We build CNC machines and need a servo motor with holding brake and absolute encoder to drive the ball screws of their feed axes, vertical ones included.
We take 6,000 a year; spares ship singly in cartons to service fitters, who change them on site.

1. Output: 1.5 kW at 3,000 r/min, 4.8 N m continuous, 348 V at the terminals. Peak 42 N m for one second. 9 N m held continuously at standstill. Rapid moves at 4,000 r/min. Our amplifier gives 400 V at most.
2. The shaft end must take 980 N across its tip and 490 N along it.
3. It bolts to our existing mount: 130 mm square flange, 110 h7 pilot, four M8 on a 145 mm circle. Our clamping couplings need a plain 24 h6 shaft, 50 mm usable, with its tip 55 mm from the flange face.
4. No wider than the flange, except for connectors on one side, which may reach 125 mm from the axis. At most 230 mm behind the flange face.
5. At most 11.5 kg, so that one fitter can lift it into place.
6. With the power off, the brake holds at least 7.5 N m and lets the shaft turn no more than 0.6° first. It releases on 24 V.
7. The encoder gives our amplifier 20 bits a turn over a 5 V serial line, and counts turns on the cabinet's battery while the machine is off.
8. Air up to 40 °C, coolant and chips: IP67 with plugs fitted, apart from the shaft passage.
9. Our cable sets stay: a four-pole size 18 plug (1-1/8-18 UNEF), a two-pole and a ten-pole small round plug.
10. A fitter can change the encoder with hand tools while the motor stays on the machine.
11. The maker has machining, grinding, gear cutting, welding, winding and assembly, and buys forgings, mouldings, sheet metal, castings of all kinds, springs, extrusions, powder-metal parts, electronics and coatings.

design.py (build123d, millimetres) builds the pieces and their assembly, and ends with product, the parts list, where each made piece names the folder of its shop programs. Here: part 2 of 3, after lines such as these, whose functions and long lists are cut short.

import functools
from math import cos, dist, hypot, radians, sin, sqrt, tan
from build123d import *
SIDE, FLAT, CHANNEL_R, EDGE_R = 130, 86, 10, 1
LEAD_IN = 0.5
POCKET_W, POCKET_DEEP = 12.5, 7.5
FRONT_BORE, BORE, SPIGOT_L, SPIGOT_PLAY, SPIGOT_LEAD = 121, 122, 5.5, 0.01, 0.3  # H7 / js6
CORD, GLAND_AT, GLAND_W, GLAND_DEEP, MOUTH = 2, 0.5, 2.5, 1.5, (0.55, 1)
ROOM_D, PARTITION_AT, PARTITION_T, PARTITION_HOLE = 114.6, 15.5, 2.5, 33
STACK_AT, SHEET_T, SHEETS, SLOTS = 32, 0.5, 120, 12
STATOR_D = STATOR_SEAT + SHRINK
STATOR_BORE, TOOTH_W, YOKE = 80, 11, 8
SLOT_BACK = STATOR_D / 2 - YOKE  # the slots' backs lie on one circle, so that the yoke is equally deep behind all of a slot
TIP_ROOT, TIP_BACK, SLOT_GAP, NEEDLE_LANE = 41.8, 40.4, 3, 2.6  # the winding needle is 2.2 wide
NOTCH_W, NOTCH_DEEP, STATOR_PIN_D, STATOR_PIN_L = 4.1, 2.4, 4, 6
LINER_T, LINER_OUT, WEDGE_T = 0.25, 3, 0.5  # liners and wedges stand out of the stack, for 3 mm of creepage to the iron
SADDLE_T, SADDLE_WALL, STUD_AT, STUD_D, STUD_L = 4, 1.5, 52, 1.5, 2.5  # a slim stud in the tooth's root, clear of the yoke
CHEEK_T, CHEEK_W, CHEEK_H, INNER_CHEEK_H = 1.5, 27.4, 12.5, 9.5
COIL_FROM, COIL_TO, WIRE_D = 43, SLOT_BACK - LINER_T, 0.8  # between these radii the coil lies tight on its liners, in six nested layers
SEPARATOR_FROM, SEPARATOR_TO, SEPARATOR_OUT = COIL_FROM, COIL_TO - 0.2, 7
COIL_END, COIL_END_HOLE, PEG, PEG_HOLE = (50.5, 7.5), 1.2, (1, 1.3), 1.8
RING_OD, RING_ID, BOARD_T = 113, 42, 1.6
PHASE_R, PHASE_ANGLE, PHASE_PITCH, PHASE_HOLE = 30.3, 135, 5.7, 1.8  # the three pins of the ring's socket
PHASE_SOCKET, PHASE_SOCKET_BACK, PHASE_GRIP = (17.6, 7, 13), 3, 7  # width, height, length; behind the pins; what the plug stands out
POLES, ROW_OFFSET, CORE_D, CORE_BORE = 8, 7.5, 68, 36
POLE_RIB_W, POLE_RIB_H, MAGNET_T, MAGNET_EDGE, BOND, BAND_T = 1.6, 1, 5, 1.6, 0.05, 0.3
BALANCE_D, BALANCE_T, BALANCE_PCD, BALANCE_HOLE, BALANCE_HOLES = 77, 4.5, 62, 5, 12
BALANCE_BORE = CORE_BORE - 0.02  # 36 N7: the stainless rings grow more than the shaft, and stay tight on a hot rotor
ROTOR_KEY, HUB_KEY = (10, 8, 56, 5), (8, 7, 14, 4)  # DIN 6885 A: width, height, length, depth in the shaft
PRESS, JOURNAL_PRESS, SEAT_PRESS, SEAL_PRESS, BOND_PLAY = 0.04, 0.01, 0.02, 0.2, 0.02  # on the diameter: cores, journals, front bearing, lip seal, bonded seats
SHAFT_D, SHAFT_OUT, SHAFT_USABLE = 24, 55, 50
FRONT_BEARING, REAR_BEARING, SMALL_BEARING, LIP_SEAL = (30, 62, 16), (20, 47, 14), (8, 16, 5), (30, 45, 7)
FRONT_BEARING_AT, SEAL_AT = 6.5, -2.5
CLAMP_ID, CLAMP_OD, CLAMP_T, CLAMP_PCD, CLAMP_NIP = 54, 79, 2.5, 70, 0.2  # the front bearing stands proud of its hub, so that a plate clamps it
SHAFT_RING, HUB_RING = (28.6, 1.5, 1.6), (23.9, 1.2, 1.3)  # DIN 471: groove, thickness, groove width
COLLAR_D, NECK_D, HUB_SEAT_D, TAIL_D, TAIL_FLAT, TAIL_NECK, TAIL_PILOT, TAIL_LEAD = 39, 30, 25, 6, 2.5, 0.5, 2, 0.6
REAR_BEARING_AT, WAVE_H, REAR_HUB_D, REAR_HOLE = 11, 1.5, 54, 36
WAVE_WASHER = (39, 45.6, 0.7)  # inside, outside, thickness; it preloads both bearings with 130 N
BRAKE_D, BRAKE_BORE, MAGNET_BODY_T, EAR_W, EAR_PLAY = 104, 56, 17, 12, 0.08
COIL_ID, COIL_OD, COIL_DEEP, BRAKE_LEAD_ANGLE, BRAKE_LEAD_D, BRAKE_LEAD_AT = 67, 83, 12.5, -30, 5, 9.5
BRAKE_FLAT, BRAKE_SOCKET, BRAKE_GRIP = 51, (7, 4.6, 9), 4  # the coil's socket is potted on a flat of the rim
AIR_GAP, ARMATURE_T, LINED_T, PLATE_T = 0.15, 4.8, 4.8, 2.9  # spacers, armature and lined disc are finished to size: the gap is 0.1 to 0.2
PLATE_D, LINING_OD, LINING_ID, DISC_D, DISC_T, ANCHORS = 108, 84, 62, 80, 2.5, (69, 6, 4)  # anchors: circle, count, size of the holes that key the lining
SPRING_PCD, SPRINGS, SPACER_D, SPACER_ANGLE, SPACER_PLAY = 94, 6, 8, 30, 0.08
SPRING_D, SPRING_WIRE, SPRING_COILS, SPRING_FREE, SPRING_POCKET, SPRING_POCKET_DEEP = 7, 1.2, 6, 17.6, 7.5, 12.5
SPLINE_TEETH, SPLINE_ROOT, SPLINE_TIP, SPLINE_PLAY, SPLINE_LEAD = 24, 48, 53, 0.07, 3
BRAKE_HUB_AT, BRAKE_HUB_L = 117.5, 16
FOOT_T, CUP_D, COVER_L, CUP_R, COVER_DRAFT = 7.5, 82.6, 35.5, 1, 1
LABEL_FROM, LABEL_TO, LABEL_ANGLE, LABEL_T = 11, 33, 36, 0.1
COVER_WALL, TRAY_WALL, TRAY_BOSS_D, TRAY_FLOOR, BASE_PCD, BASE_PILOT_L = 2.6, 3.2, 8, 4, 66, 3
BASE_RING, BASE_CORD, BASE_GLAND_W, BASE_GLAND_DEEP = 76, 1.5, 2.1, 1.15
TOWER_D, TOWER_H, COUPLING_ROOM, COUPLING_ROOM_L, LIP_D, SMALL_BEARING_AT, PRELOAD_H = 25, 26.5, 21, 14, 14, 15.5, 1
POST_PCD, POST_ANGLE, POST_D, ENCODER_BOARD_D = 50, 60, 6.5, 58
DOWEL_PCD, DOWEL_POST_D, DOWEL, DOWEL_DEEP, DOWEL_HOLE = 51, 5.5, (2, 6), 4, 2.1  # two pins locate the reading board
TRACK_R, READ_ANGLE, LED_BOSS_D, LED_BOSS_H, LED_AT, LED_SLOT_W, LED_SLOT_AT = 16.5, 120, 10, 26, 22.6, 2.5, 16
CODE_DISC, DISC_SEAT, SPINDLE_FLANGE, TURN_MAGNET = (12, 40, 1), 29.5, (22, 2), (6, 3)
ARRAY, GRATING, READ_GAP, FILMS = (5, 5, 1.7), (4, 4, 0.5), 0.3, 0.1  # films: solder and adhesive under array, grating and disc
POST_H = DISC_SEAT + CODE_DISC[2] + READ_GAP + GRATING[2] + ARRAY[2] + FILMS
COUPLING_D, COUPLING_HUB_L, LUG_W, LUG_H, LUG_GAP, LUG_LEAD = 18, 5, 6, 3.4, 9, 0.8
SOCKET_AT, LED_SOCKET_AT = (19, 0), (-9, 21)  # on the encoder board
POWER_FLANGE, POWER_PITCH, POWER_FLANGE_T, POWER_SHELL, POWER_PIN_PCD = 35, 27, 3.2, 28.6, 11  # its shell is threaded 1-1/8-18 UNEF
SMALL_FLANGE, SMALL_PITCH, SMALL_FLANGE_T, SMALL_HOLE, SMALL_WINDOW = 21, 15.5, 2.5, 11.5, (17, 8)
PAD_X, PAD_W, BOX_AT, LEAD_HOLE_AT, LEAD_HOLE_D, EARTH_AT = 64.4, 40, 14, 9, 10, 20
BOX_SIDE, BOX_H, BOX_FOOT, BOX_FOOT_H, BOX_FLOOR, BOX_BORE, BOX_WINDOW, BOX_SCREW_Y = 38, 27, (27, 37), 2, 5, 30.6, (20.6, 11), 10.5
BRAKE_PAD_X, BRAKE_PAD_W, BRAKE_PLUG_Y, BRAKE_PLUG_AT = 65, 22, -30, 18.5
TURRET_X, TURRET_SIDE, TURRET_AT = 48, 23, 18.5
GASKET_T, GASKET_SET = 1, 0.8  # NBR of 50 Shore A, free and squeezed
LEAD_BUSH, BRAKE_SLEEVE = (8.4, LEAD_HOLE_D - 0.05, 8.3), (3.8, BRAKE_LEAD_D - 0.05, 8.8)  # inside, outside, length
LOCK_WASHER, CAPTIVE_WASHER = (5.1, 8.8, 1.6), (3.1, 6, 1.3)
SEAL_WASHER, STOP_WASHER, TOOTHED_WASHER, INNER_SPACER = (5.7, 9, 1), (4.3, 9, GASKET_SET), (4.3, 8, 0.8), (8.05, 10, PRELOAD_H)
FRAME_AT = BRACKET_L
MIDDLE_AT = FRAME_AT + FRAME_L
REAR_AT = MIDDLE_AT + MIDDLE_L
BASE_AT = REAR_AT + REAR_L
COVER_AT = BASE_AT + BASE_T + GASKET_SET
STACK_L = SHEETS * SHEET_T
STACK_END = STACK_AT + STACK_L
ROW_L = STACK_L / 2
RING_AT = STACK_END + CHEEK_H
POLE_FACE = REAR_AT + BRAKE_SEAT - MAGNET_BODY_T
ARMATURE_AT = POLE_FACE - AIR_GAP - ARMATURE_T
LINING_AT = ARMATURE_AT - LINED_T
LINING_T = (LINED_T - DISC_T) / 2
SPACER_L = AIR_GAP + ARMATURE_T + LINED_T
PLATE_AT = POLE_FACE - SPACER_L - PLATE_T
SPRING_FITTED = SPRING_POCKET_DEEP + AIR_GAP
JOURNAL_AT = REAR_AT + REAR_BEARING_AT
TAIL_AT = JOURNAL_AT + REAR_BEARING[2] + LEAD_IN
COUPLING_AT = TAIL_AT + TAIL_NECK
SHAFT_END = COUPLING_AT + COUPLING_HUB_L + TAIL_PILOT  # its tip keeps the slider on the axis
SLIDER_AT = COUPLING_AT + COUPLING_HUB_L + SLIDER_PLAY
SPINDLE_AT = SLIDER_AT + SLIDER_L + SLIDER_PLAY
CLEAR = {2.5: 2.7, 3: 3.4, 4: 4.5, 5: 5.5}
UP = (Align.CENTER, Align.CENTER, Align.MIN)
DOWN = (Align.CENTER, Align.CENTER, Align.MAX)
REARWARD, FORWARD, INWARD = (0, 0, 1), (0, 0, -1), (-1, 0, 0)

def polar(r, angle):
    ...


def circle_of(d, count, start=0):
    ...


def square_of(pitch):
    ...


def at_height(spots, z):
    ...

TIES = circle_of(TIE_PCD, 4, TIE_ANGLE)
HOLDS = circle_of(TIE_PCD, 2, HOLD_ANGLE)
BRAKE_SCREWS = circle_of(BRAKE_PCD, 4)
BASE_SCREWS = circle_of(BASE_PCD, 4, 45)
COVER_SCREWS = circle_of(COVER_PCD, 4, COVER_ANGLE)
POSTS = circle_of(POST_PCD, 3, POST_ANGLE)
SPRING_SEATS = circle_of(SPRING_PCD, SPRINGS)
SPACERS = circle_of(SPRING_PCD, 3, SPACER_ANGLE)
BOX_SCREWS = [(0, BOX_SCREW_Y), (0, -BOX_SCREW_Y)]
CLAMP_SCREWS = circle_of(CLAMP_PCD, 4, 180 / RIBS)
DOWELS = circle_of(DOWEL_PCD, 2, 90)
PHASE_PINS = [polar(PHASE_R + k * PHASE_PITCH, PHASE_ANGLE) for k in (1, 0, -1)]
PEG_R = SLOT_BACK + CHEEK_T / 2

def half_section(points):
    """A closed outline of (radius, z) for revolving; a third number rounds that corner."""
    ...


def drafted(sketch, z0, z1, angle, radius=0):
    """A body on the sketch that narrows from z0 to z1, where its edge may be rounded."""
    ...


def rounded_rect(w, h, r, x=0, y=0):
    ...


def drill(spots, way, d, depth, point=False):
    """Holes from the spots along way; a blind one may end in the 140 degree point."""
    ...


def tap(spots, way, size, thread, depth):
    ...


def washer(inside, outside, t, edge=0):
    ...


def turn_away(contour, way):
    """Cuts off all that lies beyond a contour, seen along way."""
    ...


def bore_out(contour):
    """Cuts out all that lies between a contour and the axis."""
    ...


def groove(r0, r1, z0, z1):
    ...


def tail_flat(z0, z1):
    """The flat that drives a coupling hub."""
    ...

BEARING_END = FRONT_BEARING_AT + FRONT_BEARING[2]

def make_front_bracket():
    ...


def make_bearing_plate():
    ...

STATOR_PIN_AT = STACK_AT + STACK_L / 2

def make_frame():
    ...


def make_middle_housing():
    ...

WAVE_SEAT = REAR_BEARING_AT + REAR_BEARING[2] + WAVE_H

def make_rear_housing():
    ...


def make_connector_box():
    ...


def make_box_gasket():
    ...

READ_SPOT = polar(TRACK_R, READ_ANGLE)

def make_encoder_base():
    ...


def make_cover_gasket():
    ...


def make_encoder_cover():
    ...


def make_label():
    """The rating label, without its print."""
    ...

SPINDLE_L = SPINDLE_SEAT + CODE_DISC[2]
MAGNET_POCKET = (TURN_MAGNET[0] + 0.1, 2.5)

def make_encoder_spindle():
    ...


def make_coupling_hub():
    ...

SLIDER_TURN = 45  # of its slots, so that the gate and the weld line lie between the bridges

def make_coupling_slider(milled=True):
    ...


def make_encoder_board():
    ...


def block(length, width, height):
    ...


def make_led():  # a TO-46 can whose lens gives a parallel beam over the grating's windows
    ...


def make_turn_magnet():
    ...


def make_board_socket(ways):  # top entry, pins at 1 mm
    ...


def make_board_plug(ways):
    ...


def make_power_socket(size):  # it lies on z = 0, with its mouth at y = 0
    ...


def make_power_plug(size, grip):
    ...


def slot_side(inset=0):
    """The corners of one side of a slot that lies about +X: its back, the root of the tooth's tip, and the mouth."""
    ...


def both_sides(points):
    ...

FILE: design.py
def slot_outline(inset=0):
    with BuildSketch() as slot:
        Polygon(((SLOT_BACK - inset) / cos(radians(180 / SLOTS)), 0), *both_sides([*slot_side(inset), (STATOR_BORE / 2 - 2, SLOT_GAP / 2)]), align=None)
        Circle(SLOT_BACK - inset, mode=Mode.INTERSECT)
    return slot.sketch


STUD_HOLE = STUD_D + 0.1


def make_stator_lamination():
    with BuildPart() as lamination:
        with BuildSketch():
            Circle(STATOR_D / 2)
            Circle(STATOR_BORE / 2, mode=Mode.SUBTRACT)
            with PolarLocations(0, SLOTS, 180 / SLOTS):
                add(slot_outline(), mode=Mode.SUBTRACT)
            with PolarLocations(STATOR_D / 2, SLOTS):  # grooves for the weld seams and the frame's pin
                Rectangle(2 * NOTCH_DEEP, NOTCH_W, mode=Mode.SUBTRACT)
            with PolarLocations(STUD_AT, SLOTS):  # they take the insulators' studs
                Circle(STUD_HOLE / 2, mode=Mode.SUBTRACT)
        extrude(amount=SHEET_T)
    return lamination.part


LINER_L = STACK_L + 2 * LINER_OUT


def make_slot_liner():
    with BuildPart() as liner:
        with BuildSketch():
            add(slot_outline())
            add(slot_outline(LINER_T), mode=Mode.SUBTRACT)
        extrude(amount=LINER_L)
    return liner.part


def make_slot_wedge():  # it laps both edges of the liner and shuts the slot's mouth
    front = both_sides(slot_side(LINER_T)[1:])
    with BuildPart() as wedge:
        with BuildSketch():
            Polygon(*front, *((x + WEDGE_T, y) for x, y in front[::-1]), align=None)
        extrude(amount=LINER_L, dir=REARWARD)
    return wedge.part


def make_phase_separator():  # between the two coils of a slot
    with BuildPart() as separator:
        with Locations((SEPARATOR_FROM, NEEDLE_LANE / 2, -SEPARATOR_OUT)):
            Box(SEPARATOR_TO - SEPARATOR_FROM, LINER_T, STACK_L + 2 * SEPARATOR_OUT, align=(Align.MIN, Align.MAX, Align.MIN))
    return separator.part


SADDLE_R = SADDLE_T - LINER_OUT
INNER_CHEEK = [(COIL_FROM - 0.3, 3), (40.5, 8.8), (39.3, 8.8), (40.3, 3)]  # on the tooth's tip


def saddle_hollow():
    start, end = COIL_FROM, SLOT_BACK - 0.4
    return drafted(rounded_rect(end - start, TOOTH_W - 2 * SADDLE_WALL, 1, (start + end) / 2), 0, SADDLE_T - SADDLE_WALL, 2, 0.5)


def make_tooth_insulator():
    """It stands on the tooth's end, inside the standing ends of two liners; nothing of it enters the slot."""
    with BuildSketch() as inner:
        Polygon(*both_sides(INNER_CHEEK)[::-1], align=None)
    with BuildPart() as insulator:
        with BuildSketch(Plane.YZ.offset(TIP_ROOT - 0.5)) as saddle:
            Rectangle(TOOTH_W, SADDLE_T, align=(Align.CENTER, Align.MIN))
            fillet(saddle.vertices().group_by(Axis.Y)[-1], SADDLE_R)
        extrude(amount=PEG_R - TIP_ROOT + 0.5)
        add(drafted(inner.sketch, 0, INNER_CHEEK_H, 0.7))
        add(drafted(rounded_rect(CHEEK_T, CHEEK_W, 0.4, PEG_R), 0, CHEEK_H, 0.7))
        add(saddle_hollow(), mode=Mode.SUBTRACT)
        add(drafted(rounded_rect(STUD_D + 1.6, STUD_D + 0.6, 0.8, STUD_AT + 0.5), SADDLE_T - SADDLE_WALL, 0, 2))  # the stud's boss, in the hollow
        with Locations((STUD_AT, 0, 0)):  # the stud that locates it on the stack
            Cone(STUD_D / 2 - 0.1, STUD_D / 2, STUD_L, align=DOWN)
        with Locations((PEG_R, 0, CHEEK_H)):  # the peg that locates the wiring ring
            Box(*PEG, BOARD_T + 1, align=UP)
    return insulator.part


def make_coil():
    """Wound in place from bought wire; its turns are drawn as one solid"""
    half, lined = radians(180 / SLOTS), TOOTH_W + 2 * LINER_T
    with BuildPart() as coil:
        for u in (TIP_ROOT, SLOT_BACK):
            build = u * tan(half) - NEEDLE_LANE / 2 / cos(half) - lined / 2
            with BuildSketch(Plane.YZ.offset(u)):
                with Locations((0, STACK_L / 2)):
                    RectangleRounded(lined + 2 * build, STACK_L + 2 * (SADDLE_T + build), SADDLE_R + build)
        loft(ruled=True)
        with BuildSketch(Plane.YZ.offset(TIP_ROOT)):
            with Locations((0, STACK_L / 2)):
                RectangleRounded(lined, STACK_L + 2 * SADDLE_T, SADDLE_R)
        extrude(amount=SLOT_BACK - TIP_ROOT, mode=Mode.SUBTRACT)
        with BuildSketch(Plane.XY.offset(STACK_L / 2)):  # it lies between the wedges and the slots' round backs
            Circle(COIL_TO)
            Circle(COIL_FROM, mode=Mode.SUBTRACT)
        extrude(amount=STACK_L, both=True, mode=Mode.INTERSECT)
        with Locations(*((COIL_END[0], side * COIL_END[1], STACK_L + SADDLE_T) for side in (1, -1))):  # start and finish
            Cylinder(WIRE_D / 2, CHEEK_H - SADDLE_T + BOARD_T + 1, align=UP)
    return coil.part


def make_wiring_ring():
    with BuildPart() as ring:
        with BuildSketch():
            Circle(RING_OD / 2)
            Circle(RING_ID / 2, mode=Mode.SUBTRACT)
            with PolarLocations(0, SLOTS):
                with Locations(COIL_END, (COIL_END[0], -COIL_END[1])):
                    Circle(COIL_END_HOLE / 2, mode=Mode.SUBTRACT)
            with PolarLocations(PEG_R, SLOTS):
                Circle(PEG_HOLE / 2, mode=Mode.SUBTRACT)
            with Locations(*PHASE_PINS):
                Circle(PHASE_HOLE / 2, mode=Mode.SUBTRACT)
        extrude(amount=BOARD_T)
    return ring.part


# ======================================================================== rotor

CORE_SEAT_AT, CORE_SEAT_END = STACK_AT - BALANCE_T, STACK_END + BALANCE_T
# diameter, from, to
SHAFT_STEPS = [(SHAFT_D, -SHAFT_OUT, SHAFT_USABLE - SHAFT_OUT), (FRONT_BEARING[0] + JOURNAL_PRESS, SHAFT_USABLE - SHAFT_OUT, BEARING_END), (COLLAR_D, BEARING_END, CORE_SEAT_AT),
               (CORE_BORE + PRESS, CORE_SEAT_AT, CORE_SEAT_END + 1), (NECK_D, CORE_SEAT_END + 1, BRAKE_HUB_AT), (HUB_SEAT_D - BOND_PLAY, BRAKE_HUB_AT, JOURNAL_AT),
               (REAR_BEARING[0] + JOURNAL_PRESS, JOURNAL_AT, TAIL_AT), (TAIL_D, TAIL_AT, SHAFT_END)]
SHAFT_END_CHAMFER, CENTRE_D, TAIL_CENTRE_D = 1, 5, 2.5
KEY_SEATS = [(ROTOR_KEY, CORE_BORE, STACK_AT + STACK_L / 2), (HUB_KEY, HUB_SEAT_D, BRAKE_HUB_AT + BRAKE_HUB_L / 2)]
SHAFT_GROOVE = (SHAFT_RING[0] / 2, FRONT_BEARING_AT - SHAFT_RING[2], FRONT_BEARING_AT)
HUB_GROOVE = (HUB_RING[0] / 2, BRAKE_HUB_AT + BRAKE_HUB_L, BRAKE_HUB_AT + BRAKE_HUB_L + HUB_RING[2])


def shaft_contour():
    """Each step has a lead-in on its open side."""
    points = []
    for k, (d, z0, z1) in enumerate(SHAFT_STEPS):
        r, lead = d / 2, SHAFT_END_CHAMFER if k == 0 else LEAD_IN if d > 10 else TAIL_LEAD
        points += [(r - lead, z0), (r, z0 + lead)] if k == 0 or SHAFT_STEPS[k - 1][0] < d else [(r, z0)]
        points += [(r, z1 - lead), (r - lead, z1)] if k == len(SHAFT_STEPS) - 1 or SHAFT_STEPS[k + 1][0] < d else [(r, z1)]
    return points


def make_shaft():
    with BuildPart() as shaft:
        revolve(half_section([(0, CENTRE_D / 2 * sqrt(3) - SHAFT_OUT), (CENTRE_D / 2, -SHAFT_OUT), *shaft_contour(),
                              (TAIL_CENTRE_D / 2, SHAFT_END), (0, SHAFT_END - TAIL_CENTRE_D / 2 * sqrt(3))]), Axis.Z)
        for root, z0, z1 in (SHAFT_GROOVE, HUB_GROOVE):
            groove(root, COLLAR_D / 2, z0, z1)
        for (width, _, length, depth), d, z in KEY_SEATS:
            with BuildSketch(Plane.YZ.offset(d / 2 - depth)):
                with Locations((0, z)):
                    SlotOverall(length, width, rotation=90)
            extrude(amount=depth + 1, mode=Mode.SUBTRACT)
        tail_flat(COUPLING_AT, SHAFT_END)
    return shaft.part


def make_key(width, height, length, _):
    with BuildPart() as key:
        with BuildSketch(Plane.YZ):
            SlotOverall(length, width, rotation=90)
        extrude(amount=height)
    return key.part


def keyway(key, d):
    """The keyway of a hub, toward +X."""
    width, height, _, depth = key
    with BuildSketch() as way:
        RectangleRounded(d / 2 - depth + height + 0.5, width + 0.04, 0.4, align=(Align.MIN, Align.CENTER))
    return way.sketch


def rotor_core_outline():
    """The poles between the ribs stand half the rows' offset off the keyway, so that a core turned end for end gives the other row."""
    with BuildSketch() as outline:
        Circle(CORE_D / 2)
        with PolarLocations(CORE_D / 2, POLES, 180 / POLES + ROW_OFFSET / 2):
            Rectangle(2 * POLE_RIB_H, POLE_RIB_W)
    return outline.sketch


def seat_bore(d, length):
    return [(d / 2 + LEAD_IN, length), (d / 2, length - LEAD_IN), (d / 2, LEAD_IN), (d / 2 + LEAD_IN, 0)]


def make_rotor_core():
    with BuildPart() as core:
        extrude(rotor_core_outline(), ROW_L, dir=REARWARD)
        extrude(keyway(ROTOR_KEY, CORE_BORE), ROW_L, dir=REARWARD, mode=Mode.SUBTRACT)
        bore_out(seat_bore(CORE_BORE, ROW_L))
    return core.part


def make_magnet():
    inside = CORE_D / 2 + BOND

    def beside_rib(r, side):
        along, off, a = sqrt(r * r - (POLE_RIB_W / 2 + 0.1) ** 2), POLE_RIB_W / 2 + 0.1, radians(180 / POLES)
        return along * cos(a) + off * sin(a), side * (along * sin(a) - off * cos(a))

    with BuildPart() as magnet:
        with BuildSketch():
            with BuildLine():
                ThreePointArc(beside_rib(inside, -1), (inside, 0), beside_rib(inside, 1))
                Line(beside_rib(inside, 1), beside_rib(inside + MAGNET_EDGE, 1))
                ThreePointArc(beside_rib(inside + MAGNET_EDGE, 1), (CORE_D / 2 + MAGNET_T, 0), beside_rib(inside + MAGNET_EDGE, -1))
                Line(beside_rib(inside + MAGNET_EDGE, -1), beside_rib(inside, -1))
            make_face()
        extrude(amount=ROW_L - 0.2, dir=REARWARD)
    return magnet.part


def balance_ring_outline():
    with BuildSketch() as outline:
        Circle(BALANCE_D / 2)
        with PolarLocations(BALANCE_PCD / 2, BALANCE_HOLES):  # they take the balancing putty
            Circle(BALANCE_HOLE / 2, mode=Mode.SUBTRACT)
    return outline.sketch


def make_balance_ring():
    with BuildPart() as ring:
        extrude(balance_ring_outline(), BALANCE_T, dir=REARWARD)
        bore_out(seat_bore(BALANCE_BORE, BALANCE_T))
    return ring.part


# ======================================================================== brake

EAR_THREAD, EAR_DRILL, SPACER_THREAD, SPACER_DRILL = 9.5, 12.5, 8.5, 11.5
EAR_RELIEF = [(BORE / 2 - 0.5, 0), (BORE / 2 - 0.5, 7), ((BORE - EAR_PLAY) / 2, 7.5)]
EAR_PILOT = [((BORE - EAR_PLAY) / 2, 7.5), ((BORE - EAR_PLAY) / 2, MAGNET_BODY_T - 0.8), ((BORE - EAR_PLAY) / 2 - 0.8, MAGNET_BODY_T)]  # the ears centre the brake


def magnet_body_outline():
    with BuildSketch() as outline:
        Circle(BRAKE_D / 2)
        with PolarLocations(BORE / 2 + 0.4 - 10, 4):
            RectangleRounded(20, EAR_W, 3)
        fillet([v for v in outline.vertices() if abs(hypot(v.X, v.Y) - BRAKE_D / 2) < 0.01], 2)
        with PolarLocations(BRAKE_FLAT + 1, 1, BRAKE_LEAD_ANGLE):
            Rectangle(2, BRAKE_D / 4, mode=Mode.SUBTRACT)
    return outline.sketch


def make_magnet_body():
    with BuildPart() as body:
        extrude(magnet_body_outline(), MAGNET_BODY_T, dir=REARWARD)
        Hole(BRAKE_BORE / 2)
        revolve(half_section([*EAR_RELIEF, *EAR_PILOT[1:], (BORE, MAGNET_BODY_T), (BORE, 0)]), Axis.Z, mode=Mode.SUBTRACT)
        groove(COIL_ID / 2, COIL_OD / 2, 0, COIL_DEEP)
        drill(at_height(SPRING_SEATS, 0), REARWARD, SPRING_POCKET, SPRING_POCKET_DEEP)
        tap(at_height(SPACERS, 0), REARWARD, 4, SPACER_THREAD, SPACER_DRILL)
        tap(at_height(BRAKE_SCREWS, MAGNET_BODY_T), FORWARD, 5, EAR_THREAD, EAR_DRILL)
        drill([(*polar(BRAKE_FLAT, BRAKE_LEAD_ANGLE), BRAKE_LEAD_AT)], (*polar(-1, BRAKE_LEAD_ANGLE), 0), BRAKE_LEAD_D, BRAKE_FLAT - COIL_OD / 2 + 1)
    return body.part


SLOT_FLARE = [(-1, 3.2), (7, 5.9)]


def make_armature(slot=SPACER_D + SPACER_PLAY):
    with BuildPart() as armature:
        with BuildSketch():
            Circle(BRAKE_D / 2)
            Circle(BRAKE_BORE / 2, mode=Mode.SUBTRACT)
            with PolarLocations(SPRING_PCD / 2 + 5, 3, SPACER_ANGLE):  # the spacers take its torque
                SlotCenterToCenter(10, slot, mode=Mode.SUBTRACT)
            with PolarLocations(SPRING_PCD / 2, 3, SPACER_ANGLE):  # each slot flares beyond its spacer
                Polygon(*both_sides(SLOT_FLARE)[::-1], align=None, mode=Mode.SUBTRACT)
        extrude(amount=ARMATURE_T)
    return armature.part


def make_brake_plate():
    with BuildPart() as plate:
        add(washer(BRAKE_BORE, PLATE_D, PLATE_T))
        with Locations(*SPACERS):
            Hole(CLEAR[4] / 2)
    return plate.part


def spline_points(play=0):
    """A spline with straight flanks at 30 degrees."""
    mean, depth = (SPLINE_ROOT + SPLINE_TIP) / 4, (SPLINE_TIP - SPLINE_ROOT) / 4
    half = mean * sin(radians(90 / SPLINE_TEETH)) + play / cos(radians(30))
    tooth = [(mean + x, side * (half - x * tan(radians(30)))) for side, x in ((-1, 2 * play - depth), (-1, depth + 2 * play), (1, depth + 2 * play), (1, 2 * play - depth))]
    turns = [radians(k * 360 / SPLINE_TEETH) for k in range(SPLINE_TEETH)]
    return [(x * cos(a) - y * sin(a), x * sin(a) + y * cos(a)) for a in turns for x, y in tooth]


def spline(play=0):
    with BuildSketch() as teeth:
        Polygon(*spline_points(play), align=None)
    return teeth.sketch


def make_brake_disc():
    with BuildPart() as disc:
        Cylinder(DISC_D / 2, DISC_T, align=UP)
        extrude(spline(SPLINE_PLAY), DISC_T, dir=REARWARD, mode=Mode.SUBTRACT)
        with Locations(*circle_of(*ANCHORS[:2])):
            Hole(ANCHORS[2] / 2)
    return disc.part


def make_brake_lining(stock=0):
    """Moulded round the disc's rim and through its holes, then faced on both sides: no glue line lies in the air gap's stack."""
    with BuildPart() as lining:
        with Locations((0, 0, -stock)):
            add(washer(LINING_ID, LINING_OD, LINED_T + 2 * stock))
        with Locations((0, 0, LINING_T)):
            add(make_brake_disc(), mode=Mode.SUBTRACT)
    return lining.part


HUB_LEAD = [(SPLINE_TIP / 2 - SPLINE_LEAD, BRAKE_HUB_L), (SPLINE_TIP / 2 + 0.5, BRAKE_HUB_L - SPLINE_LEAD - 0.5)]  # it centres the released disc

def make_brake_hub():
    with BuildPart() as hub:
        extrude(spline(), BRAKE_HUB_L, dir=REARWARD)
        extrude(keyway(HUB_KEY, HUB_SEAT_D), BRAKE_HUB_L, dir=REARWARD, mode=Mode.SUBTRACT)
        bore_out(seat_bore(HUB_SEAT_D, BRAKE_HUB_L))
        turn_away(HUB_LEAD, 1)
    return hub.part


def make_brake_spacer():
    return washer(CLEAR[4], SPACER_D, SPACER_L)


def make_brake_spring():
    return washer(SPRING_D - 2 * SPRING_WIRE, SPRING_D, SPRING_FITTED)


# ======================================================================== standard parts


def make_bearing_ring(size, between, outer):
    """Balls, cage and seals are drawn as a bead on the outer ring that runs in the inner ring's groove"""
    bore, outside, width = size
    edge, ball = 1 if bore > 10 else 0.2, (outside - bore) * 0.28
    with BuildPart() as ring:
        add(washer(between + 0.6, outside, width) if outer else washer(bore, between, width))
        chamfer(ring.edges().filter_by(GeomType.CIRCLE).group_by(SortBy.RADIUS)[-1 if outer else 0], edge)
        with Locations((0, 0, width / 2)):
            Torus(between / 2 + 0.3 * ball, ball / 2 + (0 if outer else 0.03), mode=Mode.ADD if outer else Mode.SUBTRACT)
    return ring.part


def make_lip_seal():
    bore, outside, width = (LIP_SEAL[0] / 2, (LIP_SEAL[1] + SEAL_PRESS) / 2, LIP_SEAL[2])
    with BuildPart() as seal:
        revolve(half_section([(outside, 0), (outside, width - 0.5), (outside - 0.5, width), (bore + 0.6, width), (bore + 0.6, 3.5), (bore - 0.15, 2), (bore + 1, 0.8),
                              (bore + 2.6, 0.8), (bore + 2.2, width - 1.6), (outside - 1.6, width - 1.6), (outside - 1.6, 0)]), Axis.Z)
    return seal.part


def make_retaining_ring(groove_d, t, back, lug):
    """DIN 471, as it sits in its groove."""
    r, shift = groove_d / 2, back / 4
    with BuildPart() as ring:
        with BuildSketch():
            with Locations((-shift, 0)):
                Circle(r + back - shift)
            with Locations(*((r + lug / 2, side * (lug / 2 + 1.5)) for side in (1, -1))):
                Circle(lug / 2 + 0.2)
            Circle(r, mode=Mode.SUBTRACT)
            Rectangle(2 * r, 3.5, align=(Align.MIN, Align.CENTER), mode=Mode.SUBTRACT)
            with Locations(*((r + lug / 2, side * (lug / 2 + 1.7)) for side in (1, -1))):
                Circle(1, mode=Mode.SUBTRACT)
        extrude(amount=t)
    return ring.part


def make_wave_washer(inside, outside, t, height):
    """Three waves, drawn 0.2 into their seats; the name gives the free height"""
    steps = 24
    with BuildPart() as spring:
        for third in range(3):
            for k in range(steps // 3 + 1):
                angle = third * 120 + k * 360 / steps
                with BuildSketch(Plane.XZ.rotated((0, 0, angle))):
                    with Locations(((inside + outside) / 4, height / 2 - (height - t) / 2 * cos(radians(3 * angle)))):
                        Rectangle((outside - inside) / 2, t)
            loft()
    return spring.part


def make_o_ring(bore, cord):
    with BuildPart() as ring:
        Torus((bore + cord) / 2, cord / 2)
    return ring.part


def shank(d, length):
    return [(0, -length), (0.38 * d, -length), (d / 2, 0.12 * d - length), (d / 2, 0)]


def socket(across, top, depth):
    with BuildSketch(Plane.XY.offset(top)) as hexagon:
        RegularPolygon(across / 2, 6, major_radius=False)
    extrude(hexagon.sketch, -depth, mode=Mode.SUBTRACT)


def make_cap_screw(d, length):  # ISO 4762
    head, key = {4: (7, 3), 5: (8.5, 4)}[d]
    with BuildPart() as screw:
        revolve(half_section([*shank(d, length), (head / 2, 0), (head / 2, 0.9 * d), (0.45 * head, d), (0, d)]), Axis.Z)
        socket(key, d, 0.55 * d)
        if d == 5:  # straight knurl
            with Locations((0, 0, 0.15 * d)), PolarLocations(head / 2, 24):
                Box(0.3, 0.3, d, rotation=(0, 0, 45), align=UP, mode=Mode.SUBTRACT)
    return screw.part


def make_button_screw(d, length):  # ISO 7380
    with BuildPart() as screw:
        revolve(half_section([*shank(d, length), (0.95 * d, 0), (0.95 * d, 0.1 * d), (0.75 * d, 0.38 * d, 0.5 * d), (0.39 * d, 0.55 * d), (0, 0.55 * d)]), Axis.Z)
        socket(0.625 * d, 0.55 * d, 0.33 * d)
    return screw.part


def make_pan_screw(d, length, tapping=False):  # ISO 7045, ISO 7049
    head, height = {2.5: (5, 2.1), 2.9: (5.5, 2.4), 3: (5.6, 2.4), 4: (8, 3.1)}[d]
    stem = [(0, -length), (0.3, -length), (d / 2, 0.8 * d - length), (d / 2, 0)] if tapping else shank(d, length)
    with BuildPart() as screw:
        revolve(half_section([*stem, (head / 2, 0), (head / 2, height, 0.55 * height), (0, height)]), Axis.Z)
        with Locations((0, 0, height)), PolarLocations(0, 2, 0, 180):
            Box(0.55 * head, 0.13 * head, 0.6 * height, align=DOWN, mode=Mode.SUBTRACT)
    return screw.part


def make_dowel(d, length):  # ISO 2338
    with BuildPart() as pin:
        Cylinder(d / 2, length, align=UP)
        chamfer(pin.edges().filter_by(GeomType.CIRCLE), 0.1 * d)
    return pin.part


TERMINAL_T = 0.8


def make_ring_terminal():
    with BuildPart() as terminal:
        add(washer(4.3, 8, TERMINAL_T))
        with Locations((-4.4, 0, 0)):
            Box(2.6, 3, TERMINAL_T, align=UP)
        with Locations((-5.2, 0, 0.4)):
            Box(1, 2.4, 1, align=UP)
        with Locations((-5.6, 0, 1)):
            Cylinder(1.4, 5, align=UP)
    return terminal.part


def flange_outline(side, pitch):
    with BuildSketch() as flange:
        RectangleRounded(side, side, (side - pitch) / 2)
        with Locations(*square_of(pitch)):
            Circle(1.6, mode=Mode.SUBTRACT)
    return flange.sketch


def make_connector(side, pitch, t, shell, height, rear, pins, pin_d):
    """A flanged receptacle with a keyed shell; its solder cups point down."""
    with BuildPart() as connector:
        extrude(flange_outline(side, pitch), t, dir=REARWARD)
        revolve(half_section([(0, -rear[1]), (rear[0] / 2, -rear[1]), (rear[0] / 2, 0), (shell / 2, 0), (shell / 2, height - 0.6), (shell / 2 - 0.6, height),
                              (0.42 * shell, height), (0.42 * shell, t), (0, t)]), Axis.Z)
        with Locations((0.42 * shell, 0, t)):
            Box(0.08 * shell, 0.08 * shell, height - t - 1, align=UP)
        with Locations(*at_height(pins, -rear[1] - rear[2])):
            Cylinder(pin_d / 2, rear[1] + rear[2] + height - 4, align=UP)
    return connector.part


def make_connector_gasket(side, pitch, hole):
    with BuildPart() as gasket:
        extrude(flange_outline(side, pitch), GASKET_T, dir=REARWARD)
        Hole(hole / 2)
    return gasket.part


POWER_PINS = circle_of(POWER_PIN_PCD, 4)
BRAKE_PINS = [(0, 2), (0, -2)]
ENCODER_PINS = [*circle_of(7.6, 8, 22.5), (0, 1.2), (0, -1.2)]
POWER_REAR, SMALL_REAR = (27, 7, 4), (11, 4, 2.5)  # diameter, length, solder cups

# ======================================================================== assembly

MOTOR = Location(Plane((0, 0, SIDE / 2), x_dir=(0, 1, 0), z_dir=(-1, 0, 0)))


def at(z, x=0, y=0, turn=0):
    return MOTOR * Pos(x, y, z) * Rot(0, 0, turn)


def reversed_at(z, x=0, y=0, turn=0):
    return at(z, x, y, turn) * Rot(180, 0, 0)


def on_side(x, y, z):
    """A place on the connector side: its Z points outward, its X to the rear."""
    return MOTOR * Location(Plane((x, y, z), x_dir=(0, 0, 1), z_dir=(1, 0, 0)))


def point(x, y, z):
    return [round(v, 3) for v in (MOTOR * Pos(x, y, z)).position]


def way(x, y, z):
    return [-z, x, -y]


if __name__ == "__main__":
    lamination, insulator, coil = make_stator_lamination(), make_tooth_insulator(), make_coil()
    liner, wedge, separator = make_slot_liner(), make_slot_wedge(), make_phase_separator()
    core, magnet, balance_ring, coupling_hub = make_rotor_core(), make_magnet(), make_balance_ring(), make_coupling_hub()
    spring, spacer, dowel = make_brake_spring(), make_brake_spacer(), make_dowel(*DOWEL)
    small_inner, small_outer = make_bearing_ring(SMALL_BEARING, 10.6, False), make_bearing_ring(SMALL_BEARING, 10.6, True)
    housing_ring, lock_washer, captive_washer = make_o_ring(BORE - 2 * GLAND_DEEP, CORD), washer(*LOCK_WASHER), washer(*CAPTIVE_WASHER, 0.2)
    seal_washer, stop_washer = washer(*SEAL_WASHER), washer(*STOP_WASHER)
    m5x16, m5x20, m5x40, m5x70, m4x10, m4x12 = (make_cap_screw(*size) for size in ((5, 16), (5, 20), (5, 40), (5, 70), (4, 10), (4, 12)))
    plate_screw, clamp_screw, cover_screw, board_screw = make_button_screw(4, 20), make_button_screw(3, 8), make_pan_screw(3, 16), make_pan_screw(2.5, 6)
    m3x8, m3x10, tapping_screw = make_pan_screw(3, 8), make_pan_screw(3, 10), make_pan_screw(2.9, 9.5, True)
    small_gasket = make_connector_gasket(SMALL_FLANGE, SMALL_PITCH, SMALL_HOLE)

    teeth = [k * 360 / SLOTS for k in range(SLOTS)]
    poles = [(STACK_AT + row * ROW_L + 0.1, k * 360 / POLES + (0.5 - row) * ROW_OFFSET) for row in (0, 1) for k in range(POLES)]
    cord_at, squeeze = GLAND_AT + GLAND_W / 2, (GASKET_T - GASKET_SET) / 2
    small_bearings = [BASE_AT + SMALL_BEARING_AT, BASE_AT + TOWER_H - SMALL_BEARING[2]]
    board_at = BASE_AT + POST_H
    board_top = board_at + BOARD_T
    box = on_side(PAD_X + GASKET_SET, 0, MIDDLE_AT + BOX_AT)
    power_seat = box * Pos(0, 0, BOX_H + GASKET_SET)
    brake_seat = on_side(BRAKE_PAD_X + GASKET_SET, BRAKE_PLUG_Y, REAR_AT + BRAKE_PLUG_AT)
    encoder_seat = on_side(TURRET_X + GASKET_SET, 0, COVER_AT + TURRET_AT)
    under = Pos(0, 0, squeeze - GASKET_T)
    earth = on_side(PAD_X, 0, MIDDLE_AT + EARTH_AT)
    phase_mouth = Rot(0, 0, PHASE_ANGLE) * Pos(PHASE_R, PHASE_SOCKET_BACK - PHASE_SOCKET[2], RING_AT + BOARD_T)
    brake_mouth = Rot(0, 0, BRAKE_LEAD_ANGLE) * Pos(BRAKE_FLAT, -BRAKE_SOCKET[2] / 2, POLE_FACE + BRAKE_LEAD_AT) * Rot(0, 90, 0)

    assembly = Compound(children=[
        at(0) * make_front_bracket(),  # Front bracket-1
        at(FRAME_AT) * make_frame(),  # Frame-1
        at(MIDDLE_AT) * make_middle_housing(),  # Middle housing-1
        at(REAR_AT) * make_rear_housing(),  # Rear housing-1
        at(FRAME_AT + cord_at) * make_o_ring(FRONT_BORE - 2 * GLAND_DEEP, CORD),  # Front O-ring-1
        *[at(z) * housing_ring for z in (MIDDLE_AT - cord_at, REAR_AT + cord_at)],  # Housing O-ring
        *[reversed_at(POCKET_DEEP, x, y) * m5x20 for x, y in TIES],  # Front screw
        *[at(REAR_AT + LOCK_WASHER[2], x, y) * m5x40 for x, y in HOLDS],  # Middle screw
        *[at(BASE_AT + LOCK_WASHER[2], x, y) * m5x70 for x, y in TIES],  # Tie screw
        *[at(BASE_AT + SEAL_WASHER[2], x, y) * m5x16 for x, y in BRAKE_SCREWS],  # Brake screw
        *[at(BASE_AT, x, y) * seal_washer for x, y in BRAKE_SCREWS],  # Sealing washer
        *[at(z, x, y) * lock_washer for x, y, z in at_height(HOLDS, REAR_AT) + at_height(TIES, BASE_AT)],  # Lock washer
        *[at(STACK_AT + k * SHEET_T) * lamination for k in range(SHEETS)],  # Stator lamination
        *[at(STACK_AT - LINER_OUT, turn=a + 180 / SLOTS) * liner for a in teeth],  # Slot liner
        *[at(STACK_AT - LINER_OUT, turn=a + 180 / SLOTS) * wedge for a in teeth],  # Slot wedge
        *[place * insulator for place in [reversed_at(STACK_AT, turn=a) for a in teeth] + [at(STACK_END, turn=a) for a in teeth]],  # Tooth insulator
        *[at(STACK_AT, turn=a) * coil for a in teeth],  # Stator coil
        *[at(STACK_AT, turn=a + 180 / SLOTS) * separator for a in teeth],  # Phase separator
        at(RING_AT) * make_wiring_ring(),  # Wiring ring-1
        MOTOR * phase_mouth * make_power_socket(PHASE_SOCKET),  # Phase socket-1
        MOTOR * phase_mouth * make_power_plug(PHASE_SOCKET, PHASE_GRIP),  # Phase plug-1
        on_side(SIDE / 2 - STATOR_PIN_L, 0, STATOR_PIN_AT) * make_dowel(STATOR_PIN_D, STATOR_PIN_L),  # Stator pin-1
        at(0) * make_shaft(),  # Shaft-1
        at(KEY_SEATS[0][2], CORE_BORE / 2 - ROTOR_KEY[3]) * make_key(*ROTOR_KEY),  # Rotor key-1
        *[place * core for place in (at(STACK_AT), reversed_at(STACK_END))],  # Rotor core
        *[at(z, turn=a) * magnet for z, a in poles],  # Rotor magnet
        at(STACK_AT) * washer(CORE_D + 2 * MAGNET_T, CORE_D + 2 * (MAGNET_T + BAND_T), STACK_L),  # Rotor band-1
        *[at(z) * balance_ring for z in (CORE_SEAT_AT, STACK_END)],  # Balance ring
        at(FRONT_BEARING_AT) * make_bearing_ring(FRONT_BEARING, 41, False),  # Front bearing inner ring-1
        at(FRONT_BEARING_AT) * make_bearing_ring(FRONT_BEARING, 41, True),  # Front bearing outer ring-1
        at(FRONT_BEARING_AT - SHAFT_RING[1]) * make_retaining_ring(*SHAFT_RING[:2], 3.5, 5),  # Shaft circlip-1
        at(BEARING_END) * make_bearing_plate(),  # Bearing plate-1
        *[at(BEARING_END + CLAMP_T, x, y) * clamp_screw for x, y in CLAMP_SCREWS],  # Bearing plate screw
        at(SEAL_AT) * make_lip_seal(),  # Oil seal-1
        at(JOURNAL_AT) * make_bearing_ring(REAR_BEARING, 28.6, False),  # Rear bearing inner ring-1
        at(JOURNAL_AT) * make_bearing_ring(REAR_BEARING, 28.6, True),  # Rear bearing outer ring-1
        at(REAR_AT + WAVE_SEAT - WAVE_H - 0.2) * make_wave_washer(*WAVE_WASHER, WAVE_H + 0.2),  # Wave washer-1
        at(KEY_SEATS[1][2], HUB_SEAT_D / 2 - HUB_KEY[3]) * make_key(*HUB_KEY),  # Hub key-1
        at(BRAKE_HUB_AT) * make_brake_hub(),  # Brake hub-1
        at(HUB_GROOVE[1], turn=180) * make_retaining_ring(*HUB_RING[:2], 3, 4.4),  # Hub circlip-1
        at(LINING_AT + LINING_T) * make_brake_disc(),  # Brake disc-1
        at(LINING_AT) * make_brake_lining(),  # Brake lining-1
        at(POLE_FACE) * make_magnet_body(),  # Brake magnet body-1
        at(POLE_FACE + 0.6) * washer(COIL_ID + 0.2, COIL_OD - 0.2, COIL_DEEP - 0.6),  # Brake coil-1
        at(POLE_FACE + BRAKE_LEAD_AT, *polar(COIL_OD / 2 + 0.5, BRAKE_LEAD_ANGLE), BRAKE_LEAD_ANGLE) * Rot(0, 90, 0) * washer(*BRAKE_SLEEVE),  # Brake lead sleeve-1
        MOTOR * brake_mouth * make_power_socket(BRAKE_SOCKET),  # Brake socket-1
        MOTOR * brake_mouth * make_power_plug(BRAKE_SOCKET, BRAKE_GRIP),  # Brake plug-1
        *[at(POLE_FACE - AIR_GAP, x, y) * spring for x, y in SPRING_SEATS],  # Brake spring
        at(ARMATURE_AT) * make_armature(),  # Brake armature-1
        *[at(POLE_FACE - SPACER_L, x, y) * spacer for x, y in SPACERS],  # Brake spacer
        at(PLATE_AT) * make_brake_plate(),  # Brake plate-1
        *[reversed_at(PLATE_AT, x, y) * plate_screw for x, y in SPACERS],  # Plate screw
        *[place * coupling_hub for place in (at(COUPLING_AT), reversed_at(SPINDLE_AT + COUPLING_HUB_L, turn=90))],  # Coupling hub
        at(SLIDER_AT, turn=-SLIDER_TURN) * make_coupling_slider(),  # Coupling slider-1
        at(BASE_AT) * make_encoder_base(),  # Encoder base-1
        at(BASE_AT + BASE_GLAND_DEEP / 2) * make_o_ring(BASE_RING, BASE_CORD),  # Encoder O-ring-1
        *[at(BASE_AT + TRAY_FLOOR, x, y) * m4x10 for x, y in BASE_SCREWS],  # Base screw
        at(SPINDLE_AT, turn=90) * make_encoder_spindle(),  # Encoder spindle-1
        *[at(z) * small_inner for z in small_bearings],  # Encoder bearing inner ring
        *[at(z) * small_outer for z in small_bearings],  # Encoder bearing outer ring
        at(small_bearings[1] - PRELOAD_H) * washer(*INNER_SPACER),  # Encoder bearing spacer-1
        at(small_bearings[1] - PRELOAD_H - 0.1) * make_wave_washer(12.5, 15.6, 0.15, PRELOAD_H + 0.2),  # Encoder wave washer-1
        at(BASE_AT + DISC_SEAT) * washer(*CODE_DISC),  # Code disc-1
        at(SPINDLE_AT + SPINDLE_L - MAGNET_POCKET[1]) * make_turn_magnet(),  # Turn magnet-1
        at(BASE_AT + LED_AT, *READ_SPOT, READ_ANGLE) * make_led(),  # Encoder LED-1
        *[at(board_at - DOWEL_DEEP, x, y) * dowel for x, y in DOWELS],  # Board dowel
        at(board_at) * make_encoder_board(),  # Encoder board-1
        reversed_at(board_at, *READ_SPOT, READ_ANGLE) * block(*ARRAY),  # Photodiode array-1
        reversed_at(board_at - ARRAY[2], *READ_SPOT, READ_ANGLE) * block(*GRATING),  # Grating-1
        *[at(board_top, x, y) * board_screw for x, y in POSTS],  # Board screw
        at(board_top, *SOCKET_AT) * make_board_socket(8),  # Signal socket-1
        at(board_top + 1.2, *SOCKET_AT) * make_board_plug(8),  # Signal plug-1
        at(board_top, *LED_SOCKET_AT, 90) * make_board_socket(2),  # LED socket-1
        at(board_top + 1.2, *LED_SOCKET_AT, 90) * make_board_plug(2),  # LED plug-1
        at(COVER_AT) * under * make_cover_gasket(),  # Cover gasket-1
        at(COVER_AT) * make_encoder_cover(),  # Encoder cover-1
        at(COVER_AT, turn=-90 - LABEL_ANGLE / 2) * make_label(),  # Label-1
        *[at(COVER_AT + FOOT_T, x, y) * captive_washer for x, y in COVER_SCREWS],  # Cover washer
        *[at(COVER_AT + FOOT_T + CAPTIVE_WASHER[2], x, y) * cover_screw for x, y in COVER_SCREWS],  # Cover screw
        box * under * make_box_gasket(),  # Box gasket-1
        *[box * Pos(x, y, -GASKET_SET) * stop_washer for x, y in BOX_SCREWS],  # Box washer
        box * make_connector_box(),  # Connector box-1
        *[box * Pos(x, y, BOX_FLOOR) * m4x12 for x, y in BOX_SCREWS],  # Box screw
        on_side(PAD_X + GASKET_SET - LEAD_BUSH[2], 0, MIDDLE_AT + LEAD_HOLE_AT) * washer(*LEAD_BUSH),  # Lead bush-1
        earth * make_ring_terminal(),  # Earth terminal-1
        earth * Pos(0, 0, TERMINAL_T) * washer(*TOOTHED_WASHER),  # Earth washer-1
        earth * Pos(0, 0, TERMINAL_T + TOOTHED_WASHER[2]) * make_pan_screw(4, 8),  # Earth screw-1
        power_seat * under * make_connector_gasket(POWER_FLANGE, POWER_PITCH, POWER_REAR[0] + 1),  # Power gasket-1
        power_seat * make_connector(POWER_FLANGE, POWER_PITCH, POWER_FLANGE_T, POWER_SHELL, 19, POWER_REAR, POWER_PINS, 2.4),  # Power connector-1
        *[power_seat * Pos(x, y, POWER_FLANGE_T) * m3x10 for x, y in square_of(POWER_PITCH)],  # Power connector screw
        *[seat * under * small_gasket for seat in (brake_seat, encoder_seat)],  # Connector gasket
        brake_seat * make_connector(SMALL_FLANGE, SMALL_PITCH, SMALL_FLANGE_T, 14.5, 15, SMALL_REAR, BRAKE_PINS, 1.6),  # Brake connector-1
        *[brake_seat * Pos(x, y, SMALL_FLANGE_T) * m3x8 for x, y in square_of(SMALL_PITCH)],  # Brake connector screw
        encoder_seat * make_connector(SMALL_FLANGE, SMALL_PITCH, SMALL_FLANGE_T, 14.5, 15, SMALL_REAR, ENCODER_PINS, 1),  # Encoder connector-1
        *[encoder_seat * Pos(x, y, SMALL_FLANGE_T) * tapping_screw for x, y in square_of(SMALL_PITCH)],  # Encoder connector screw
    ])

    def made(name, material, finish, **more):
        return {name: {"folder": name.lower().replace(" ", "_"), "material": material, "finish": finish, **more}}

    def bought(name, what, finish, material=None, grams=None, **more):
        return {name: {"bought": what, "finish": finish, **({"material": material} if material else {}), **({"grams": grams} if grams else {}), **more}}

    def bearing(name, what, *grams):
        return {key: piece for ring, mass in zip(("inner", "outer"), grams) for key, piece in bought(f"{name} {ring} ring", what, "steel", "bearing steel 100Cr6", mass).items()}

    def copies(name, last, first=1):
        return [f"{name}-{k}" for k in range(first, last + 1)]

    def put(names, side=None, travel=0):
        return {"put": [names] if isinstance(names, str) else names, **({"from": way(*side), "travel": travel} if side else {})}

    def fits(datums, *rounds, faces=()):
        """rounds: diameter, z, band, and the zone that the centre keeps to; faces: a point, and how far the face may stray."""
        features = [{"at": [0, d / 2, z], **dict(zip(("size", "position"), more))} for d, z, *more in rounds]
        return {"general": "ISO 2768-mK", "datums": datums, "features": features + [{"at": list(spot), "place": stray} for *spot, stray in faces]}

    def on_plug(mouth, size, grip, lane):
        """Where a lead leaves a power plug, and its way."""
        spot, ahead = ((mouth * Pos(lane, -grip - step, size[1] / 2)).position for step in (0, 1))
        return tuple(spot), tuple(round(v, 3) for v in ahead - spot)

    def wire(d, colour, *stations):
        return {"d": d, "finish": f"{colour} plastic", "through": [["housing", point(*spot), way(*heading)] for spot, heading in stations]}

    OUTWARD, BLACK, SCREW_BLACK = (1, 0, 0), "#2b2728 paint", "blackened steel"
    land, K5 = SPIGOT_L - 1.5, [0.002 - JOURNAL_PRESS, 0.011 - JOURNAL_PRESS]  # where a spigot bears; the band k5 on the journals as drawn
    sheets, coils, magnets = copies("Stator lamination", SHEETS), copies("Stator coil", SLOTS), copies("Rotor magnet", 2 * POLES)
    insulators, liners, separators = copies("Tooth insulator", 2 * SLOTS), copies("Slot liner", SLOTS), copies("Phase separator", SLOTS)
    wedges = copies("Slot wedge", SLOTS)
    phase_way, brake_way, radial_lead = ((*polar(1, a), 0) for a in (PHASE_ANGLE - 90, BRAKE_LEAD_ANGLE - 90, BRAKE_LEAD_ANGLE))

    # Rails, all from the machine's cabinet:
    #   U, V, W, earth   400 V servo amplifier; the winding takes up to 348 V at 3000 r/min, 2.7 to 2.8 A rated, 5.1 A at stall, 24 A cold and 26 A warm for a second at peak
    #                    power connector (23 A a pin without end), 1.25 mm2 leads, phase plug (26 A without end), wiring ring (0.63 mm2 a track), twelve coils (0.5 mm2)
    #                    The breaker, the overcurrent trip and the winding's thermal model are the amplifier's
    #   brake            24 V 0.83 A through a relay with a surge absorber; brake connector, two leads, brake plug, brake coil. The stop circuit cuts this rail and the phases
    #   encoder          5 V 0.1 A, backup battery 3.6 V, request pair, data pair, shield; encoder connector, eight leads, encoder board
    #   LED              3.3 V 20 mA from the encoder board, two leads
    # The power connector is wired on the bench; its earth lead is 25 longer than drawn and lies coiled in the box
    power_cup, box_at = PAD_X + 2 * GASKET_SET + BOX_H - sum(POWER_REAR[1:]), MIDDLE_AT + BOX_AT
    hole_at, lay_at = MIDDLE_AT + LEAD_HOLE_AT + 1.5, RING_AT + BOARD_T + PHASE_SOCKET[1] / 2
    # the phase leads lie in an arc on the ring, long enough to be plugged in while the middle housing is held 45 off and a quarter turn round
    cables = [wire(2.2, colour, on_plug(phase_mouth, PHASE_SOCKET, PHASE_GRIP, lane * PHASE_PITCH), ((*polar(39 + 2.6 * lane, 65), lay_at), (*polar(1, -25), 0)),
                   ((*polar(40 + 2.6 * lane, 22), lay_at), (*polar(1, -52), 0)), ((ROOM_D / 2 - 2, 2.3 * lane, hole_at), OUTWARD),
                   ((PAD_X + 3, 2.3 * lane, hole_at), OUTWARD), ((power_cup, *cup), OUTWARD))
              for colour, lane, cup in zip(("black", "white", "red"), (-1, 0, 1), ((-POWER_PIN_PCD / 2, box_at), (0, box_at - POWER_PIN_PCD / 2), (POWER_PIN_PCD / 2, box_at)))]
    cables += [wire(2.2, "green", ((PAD_X + 6, 0, MIDDLE_AT + EARTH_AT - 5.6), OUTWARD), ((power_cup, 0, box_at + POWER_PIN_PCD / 2), OUTWARD))]
    small_cup = GASKET_SET - sum(SMALL_REAR[1:])
    lead_at, plug_at = POLE_FACE + BRAKE_LEAD_AT, REAR_AT + BRAKE_PLUG_AT

    def beside_brake(r, angle, z, sense):
        return (*polar(r, BRAKE_LEAD_ANGLE + angle), z), (*polar(sense, BRAKE_LEAD_ANGLE + angle + 90), 0)

    cables += [wire(1.4, "yellow", *(((*polar(r, BRAKE_LEAD_ANGLE), lead_at + side * 0.9), radial_lead) for r in (COIL_OD / 2 - 0.1, BRAKE_FLAT))) for side in (1, -1)]
    # a loop between two ears lets the brake be plugged in before it is lowered into its housing
    cables += [wire(1.4, "yellow", on_plug(brake_mouth, BRAKE_SOCKET, BRAKE_GRIP, side),
                    beside_brake(r, -32, plug_at - 9, -1), ((*polar(r, BRAKE_LEAD_ANGLE - 37), plug_at - 4), REARWARD),
                    beside_brake(r, -32, plug_at + 1, 1), beside_brake(r, -side - 12, plug_at + 1, 1), ((BRAKE_PAD_X + small_cup, BRAKE_PLUG_Y - side * BRAKE_PINS[0][1], plug_at), OUTWARD))
               for side, r in ((1, BORE / 2 - 2.2), (-1, BORE / 2 - 3.8))]
    # a loop over the board lets the cover be lifted to reach the plug
    plug_top, loop_r = board_top + 6.25, 11
    loop_at = plug_top + 3.5
    cables += [wire(0.7, colour, ((SOCKET_AT[0], lane, plug_top), REARWARD), ((SOCKET_AT[0] - 3.5, lane, loop_at), INWARD), ((0, lane, loop_at), INWARD),
                    ((-loop_r - lane, -loop_r, loop_at), (0, -1, 0)), ((0, -2 * loop_r - lane, loop_at), OUTWARD), ((SOCKET_AT[0] + lane, -1.6 * loop_r - lane, loop_at), (0.7, 0.7, 0)),
                    ((ENCODER_BOARD_D / 2 + 2, -2 - lane, plug_top - 1.5), (0.6, 0.3, -0.74)), ((TURRET_X + small_cup, -y, COVER_AT + TURRET_AT + x), OUTWARD))
               for lane, colour, (x, y) in zip((k - 3.5 for k in range(8)), ("green", "grey", "violet", "white", "blue", "orange", "black", "red"), sorted(ENCODER_PINS[:8], key=lambda p: round(p[1], 3)))]
    radial, led_tip = (*polar(1, READ_ANGLE), 0), BASE_AT + LED_AT - 4
    cables += [wire(0.6, colour, ((*polar(TRACK_R + side * 1.25, READ_ANGLE), led_tip + lift), radial if side > 0 else FORWARD),
                    ((*polar(TRACK_R + 2 + side * 1.25, READ_ANGLE), led_tip + drop), radial), ((*polar(ENCODER_BOARD_D / 2 - 3, READ_ANGLE), led_tip + drop), radial),
                    ((*polar(ENCODER_BOARD_D / 2 + 3 - side / 2, READ_ANGLE), led_tip + 8), REARWARD), ((*polar(ENCODER_BOARD_D / 2 + 3 - side / 2, READ_ANGLE), plug_top - 1), REARWARD),
                    ((*polar(ENCODER_BOARD_D / 2 - 1.5, READ_ANGLE - 2 + side), plug_top + 4), (*polar(-1, READ_ANGLE + 15), 0)), ((LED_SOCKET_AT[0] - side / 2, LED_SOCKET_AT[1], plug_top), FORWARD))
               for colour, side, lift, drop in (("red", 1, 0.4, 0.4), ("black", -1, 0, -2))]

    product = {
        "name": "AC servo motor 1.5 kW with holding brake and absolute encoder",
        "yearly": 6000,
        "pieces": {
            **made("Front bracket", "aluminium A380", BLACK),
            **made("Bearing plate", "steel DC01", "zinc steel"),
            **made("Frame", "aluminium 6063-T6", BLACK),
            **made("Middle housing", "aluminium A380", BLACK),
            **made("Rear housing", "aluminium A380", BLACK),
            **made("Connector box", "aluminium A380", BLACK),
            **made("Box gasket", "rubber NBR", "black rubber"),
            **made("Stator lamination", "electrical steel M400-50A", "steel"),

            **made("Tooth insulator", "PBT-GF30 V0", "#e3d5b0 plastic"),
            **made("Wiring ring", "FR4", "green plastic"),
            **made("Shaft", "steel C45", "steel"),
            **made("Rotor core", "sintered steel", "steel"),  # soft-magnetic iron powder
            **made("Balance ring", "sintered stainless steel", "stainless steel"),
            **made("Brake hub", "sintered steel", "steel"),
            **made("Brake disc", "stainless steel 304", "stainless steel"),
            **made("Brake lining", "bakelite", "#4a382c plastic"),  # a phenolic friction compound
            **made("Brake magnet body", "sintered steel", "steel"),  # soft-magnetic iron powder
            **made("Brake armature", "mild steel S235", "blackened steel"),
            **made("Brake plate", "steel DC01", "blackened steel"),
            **made("Brake spacer", "sintered steel", "steel"),
            **made("Brake spring", "spring steel", "steel"),
            **made("Coupling hub", "sintered steel", "steel"),
            **made("Coupling slider", "PPS-GF40", "#8a6a45 plastic"),  # a sliding grade with PTFE
            **made("Encoder base", "aluminium A380", "aluminium"),
            **made("Encoder spindle", "stainless steel 303", "stainless steel"),
            **made("Encoder board", "FR4", "green plastic"),  # all parts on it are rated 105 C, as it may reach 89 C at lasting stall
            **made("Cover gasket", "rubber NBR", "black rubber"),
            **made("Encoder cover", "PBT-GF30", "#3d393b plastic"),
            **bought("Stator coil", "enamelled copper wire 0.8 mm class F, 58 turns, winding 348 V 2.7 A", "copper", "copper", 46),
            **bought("Slot liner", "aramid insulating paper 0.25 mm, folded", "#e9dcae plastic", "aramid paper", 0.8),
            **bought("Slot wedge", "aramid insulating paper 0.5 mm, strip 10.6 x 66", "#e9dcae plastic", "aramid paper", 0.4),
            **bought("Phase separator", "aramid insulating paper 0.25 mm, strip 9.5 x 74", "#e9dcae plastic", "aramid paper", 0.2),
            **bought("Rotor magnet", "NdFeB N42SH crowned arc magnet 26 x 5 x 29.8", "nickel", "NdFeB", 22.7),
            **bought("Rotor band", "glass-fibre banding tape 0.3 mm, resin impregnated", "#d9cf9f plastic", "glass fibre", 8),
            **bought("Brake coil", "enamelled copper wire 0.335 mm, 630 turns, potted brake coil 24 V 20 W", "copper", "copper", 130),
            **bearing("Front bearing", "ball bearing 6206-2RZ C3 30 x 62 x 16", 65, 135),
            # two O-rings in grooves of its outer ring let it float but not creep in the warm seat; they aren't drawn
            **bearing("Rear bearing", "creep-proof ball bearing AC-6204-2RZ 20 x 47 x 14", 33, 73),
            **bearing("Encoder bearing", "ball bearing 688-2Z P5 8 x 16 x 5", 1.3, 2.7),
            **bought("Encoder bearing spacer", "precision shim ring 8 x 10 x 1", "steel", "stainless steel 304", 0.2),
            **bought("Shaft circlip", "circlip DIN 471 30 x 1.5", SCREW_BLACK, "spring steel", 3.3, flexible=True),
            **bought("Hub circlip", "circlip DIN 471 25 x 1.2", SCREW_BLACK, "spring steel", 1.9, flexible=True),
            **bought("Wave washer", "wave spring washer for a 47 mm bearing, 45.6 x 39 x 0.7, 3 high when free", SCREW_BLACK, "spring steel", 2.4, flexible=True),
            **bought("Encoder wave washer", "wave spring washer for a 16 mm bearing, 15.6 x 12.5 x 0.15, 1.5 high when free", "steel", "spring steel", 0.1, flexible=True),
            **bought("Oil seal", "radial shaft lip seal DIN 3760 30 x 45 x 7 NBR", "black rubber", "rubber NBR", 9),
            **bought("Front O-ring", "ORING 118x2", "black rubber", "rubber NBR"),
            **bought("Housing O-ring", "ORING 119x2", "black rubber", "rubber NBR"),
            **bought("Encoder O-ring", "ORING 76x1.5", "black rubber", "rubber NBR"),
            **bought("Rotor key", "parallel key DIN 6885 A 10 x 8 x 56", "steel", "steel C45", 34),
            **bought("Hub key", "parallel key DIN 6885 A 8 x 7 x 14", "steel", "steel C45", 5.4),
            **bought("Stator pin", "ISO2338 4x6", "steel"),
            **bought("Board dowel", "ISO2338 2x6", "steel"),
            **bought("Code disc", "chrome-on-glass absolute encoder code disc 40 x 12 x 1", "clear", "glass", 2.9),
            **bought("Grating", "chrome-on-glass fixed grating 4 x 4 x 0.5", "clear", "glass", 0.02),
            **bought("Photodiode array", "optical encoder photodiode array chip 3.3 V, 20 bit with interpolation, 105 C", "black plastic", "epoxy", 0.1),
            **bought("Encoder LED", "infrared encoder LED 850 nm 20 mA, TO-46 with collimating lens, parallel beam 4.2 mm", "nickel", "steel", 0.3),
            **bought("Turn magnet", "NdFeB disc magnet 6 x 3, magnetised across its diameter", "nickel", "NdFeB", 0.64),
            **bought("Signal socket", "keyed wire-to-board socket, top entry, 8 pins at 1 mm, 105 C", "#efe9d8 plastic", "PA6", 0.2),
            **bought("Signal plug", "keyed crimp plug with friction lock, 8 pins at 1 mm, 105 C", "white plastic", "PBT-GF30", 0.1),
            **bought("LED socket", "keyed wire-to-board socket, top entry, 2 pins at 1 mm, 105 C", "#efe9d8 plastic", "PA6", 0.1),
            **bought("LED plug", "keyed crimp plug with friction lock, 2 pins at 1 mm, 105 C", "white plastic", "PBT-GF30", 0.05),
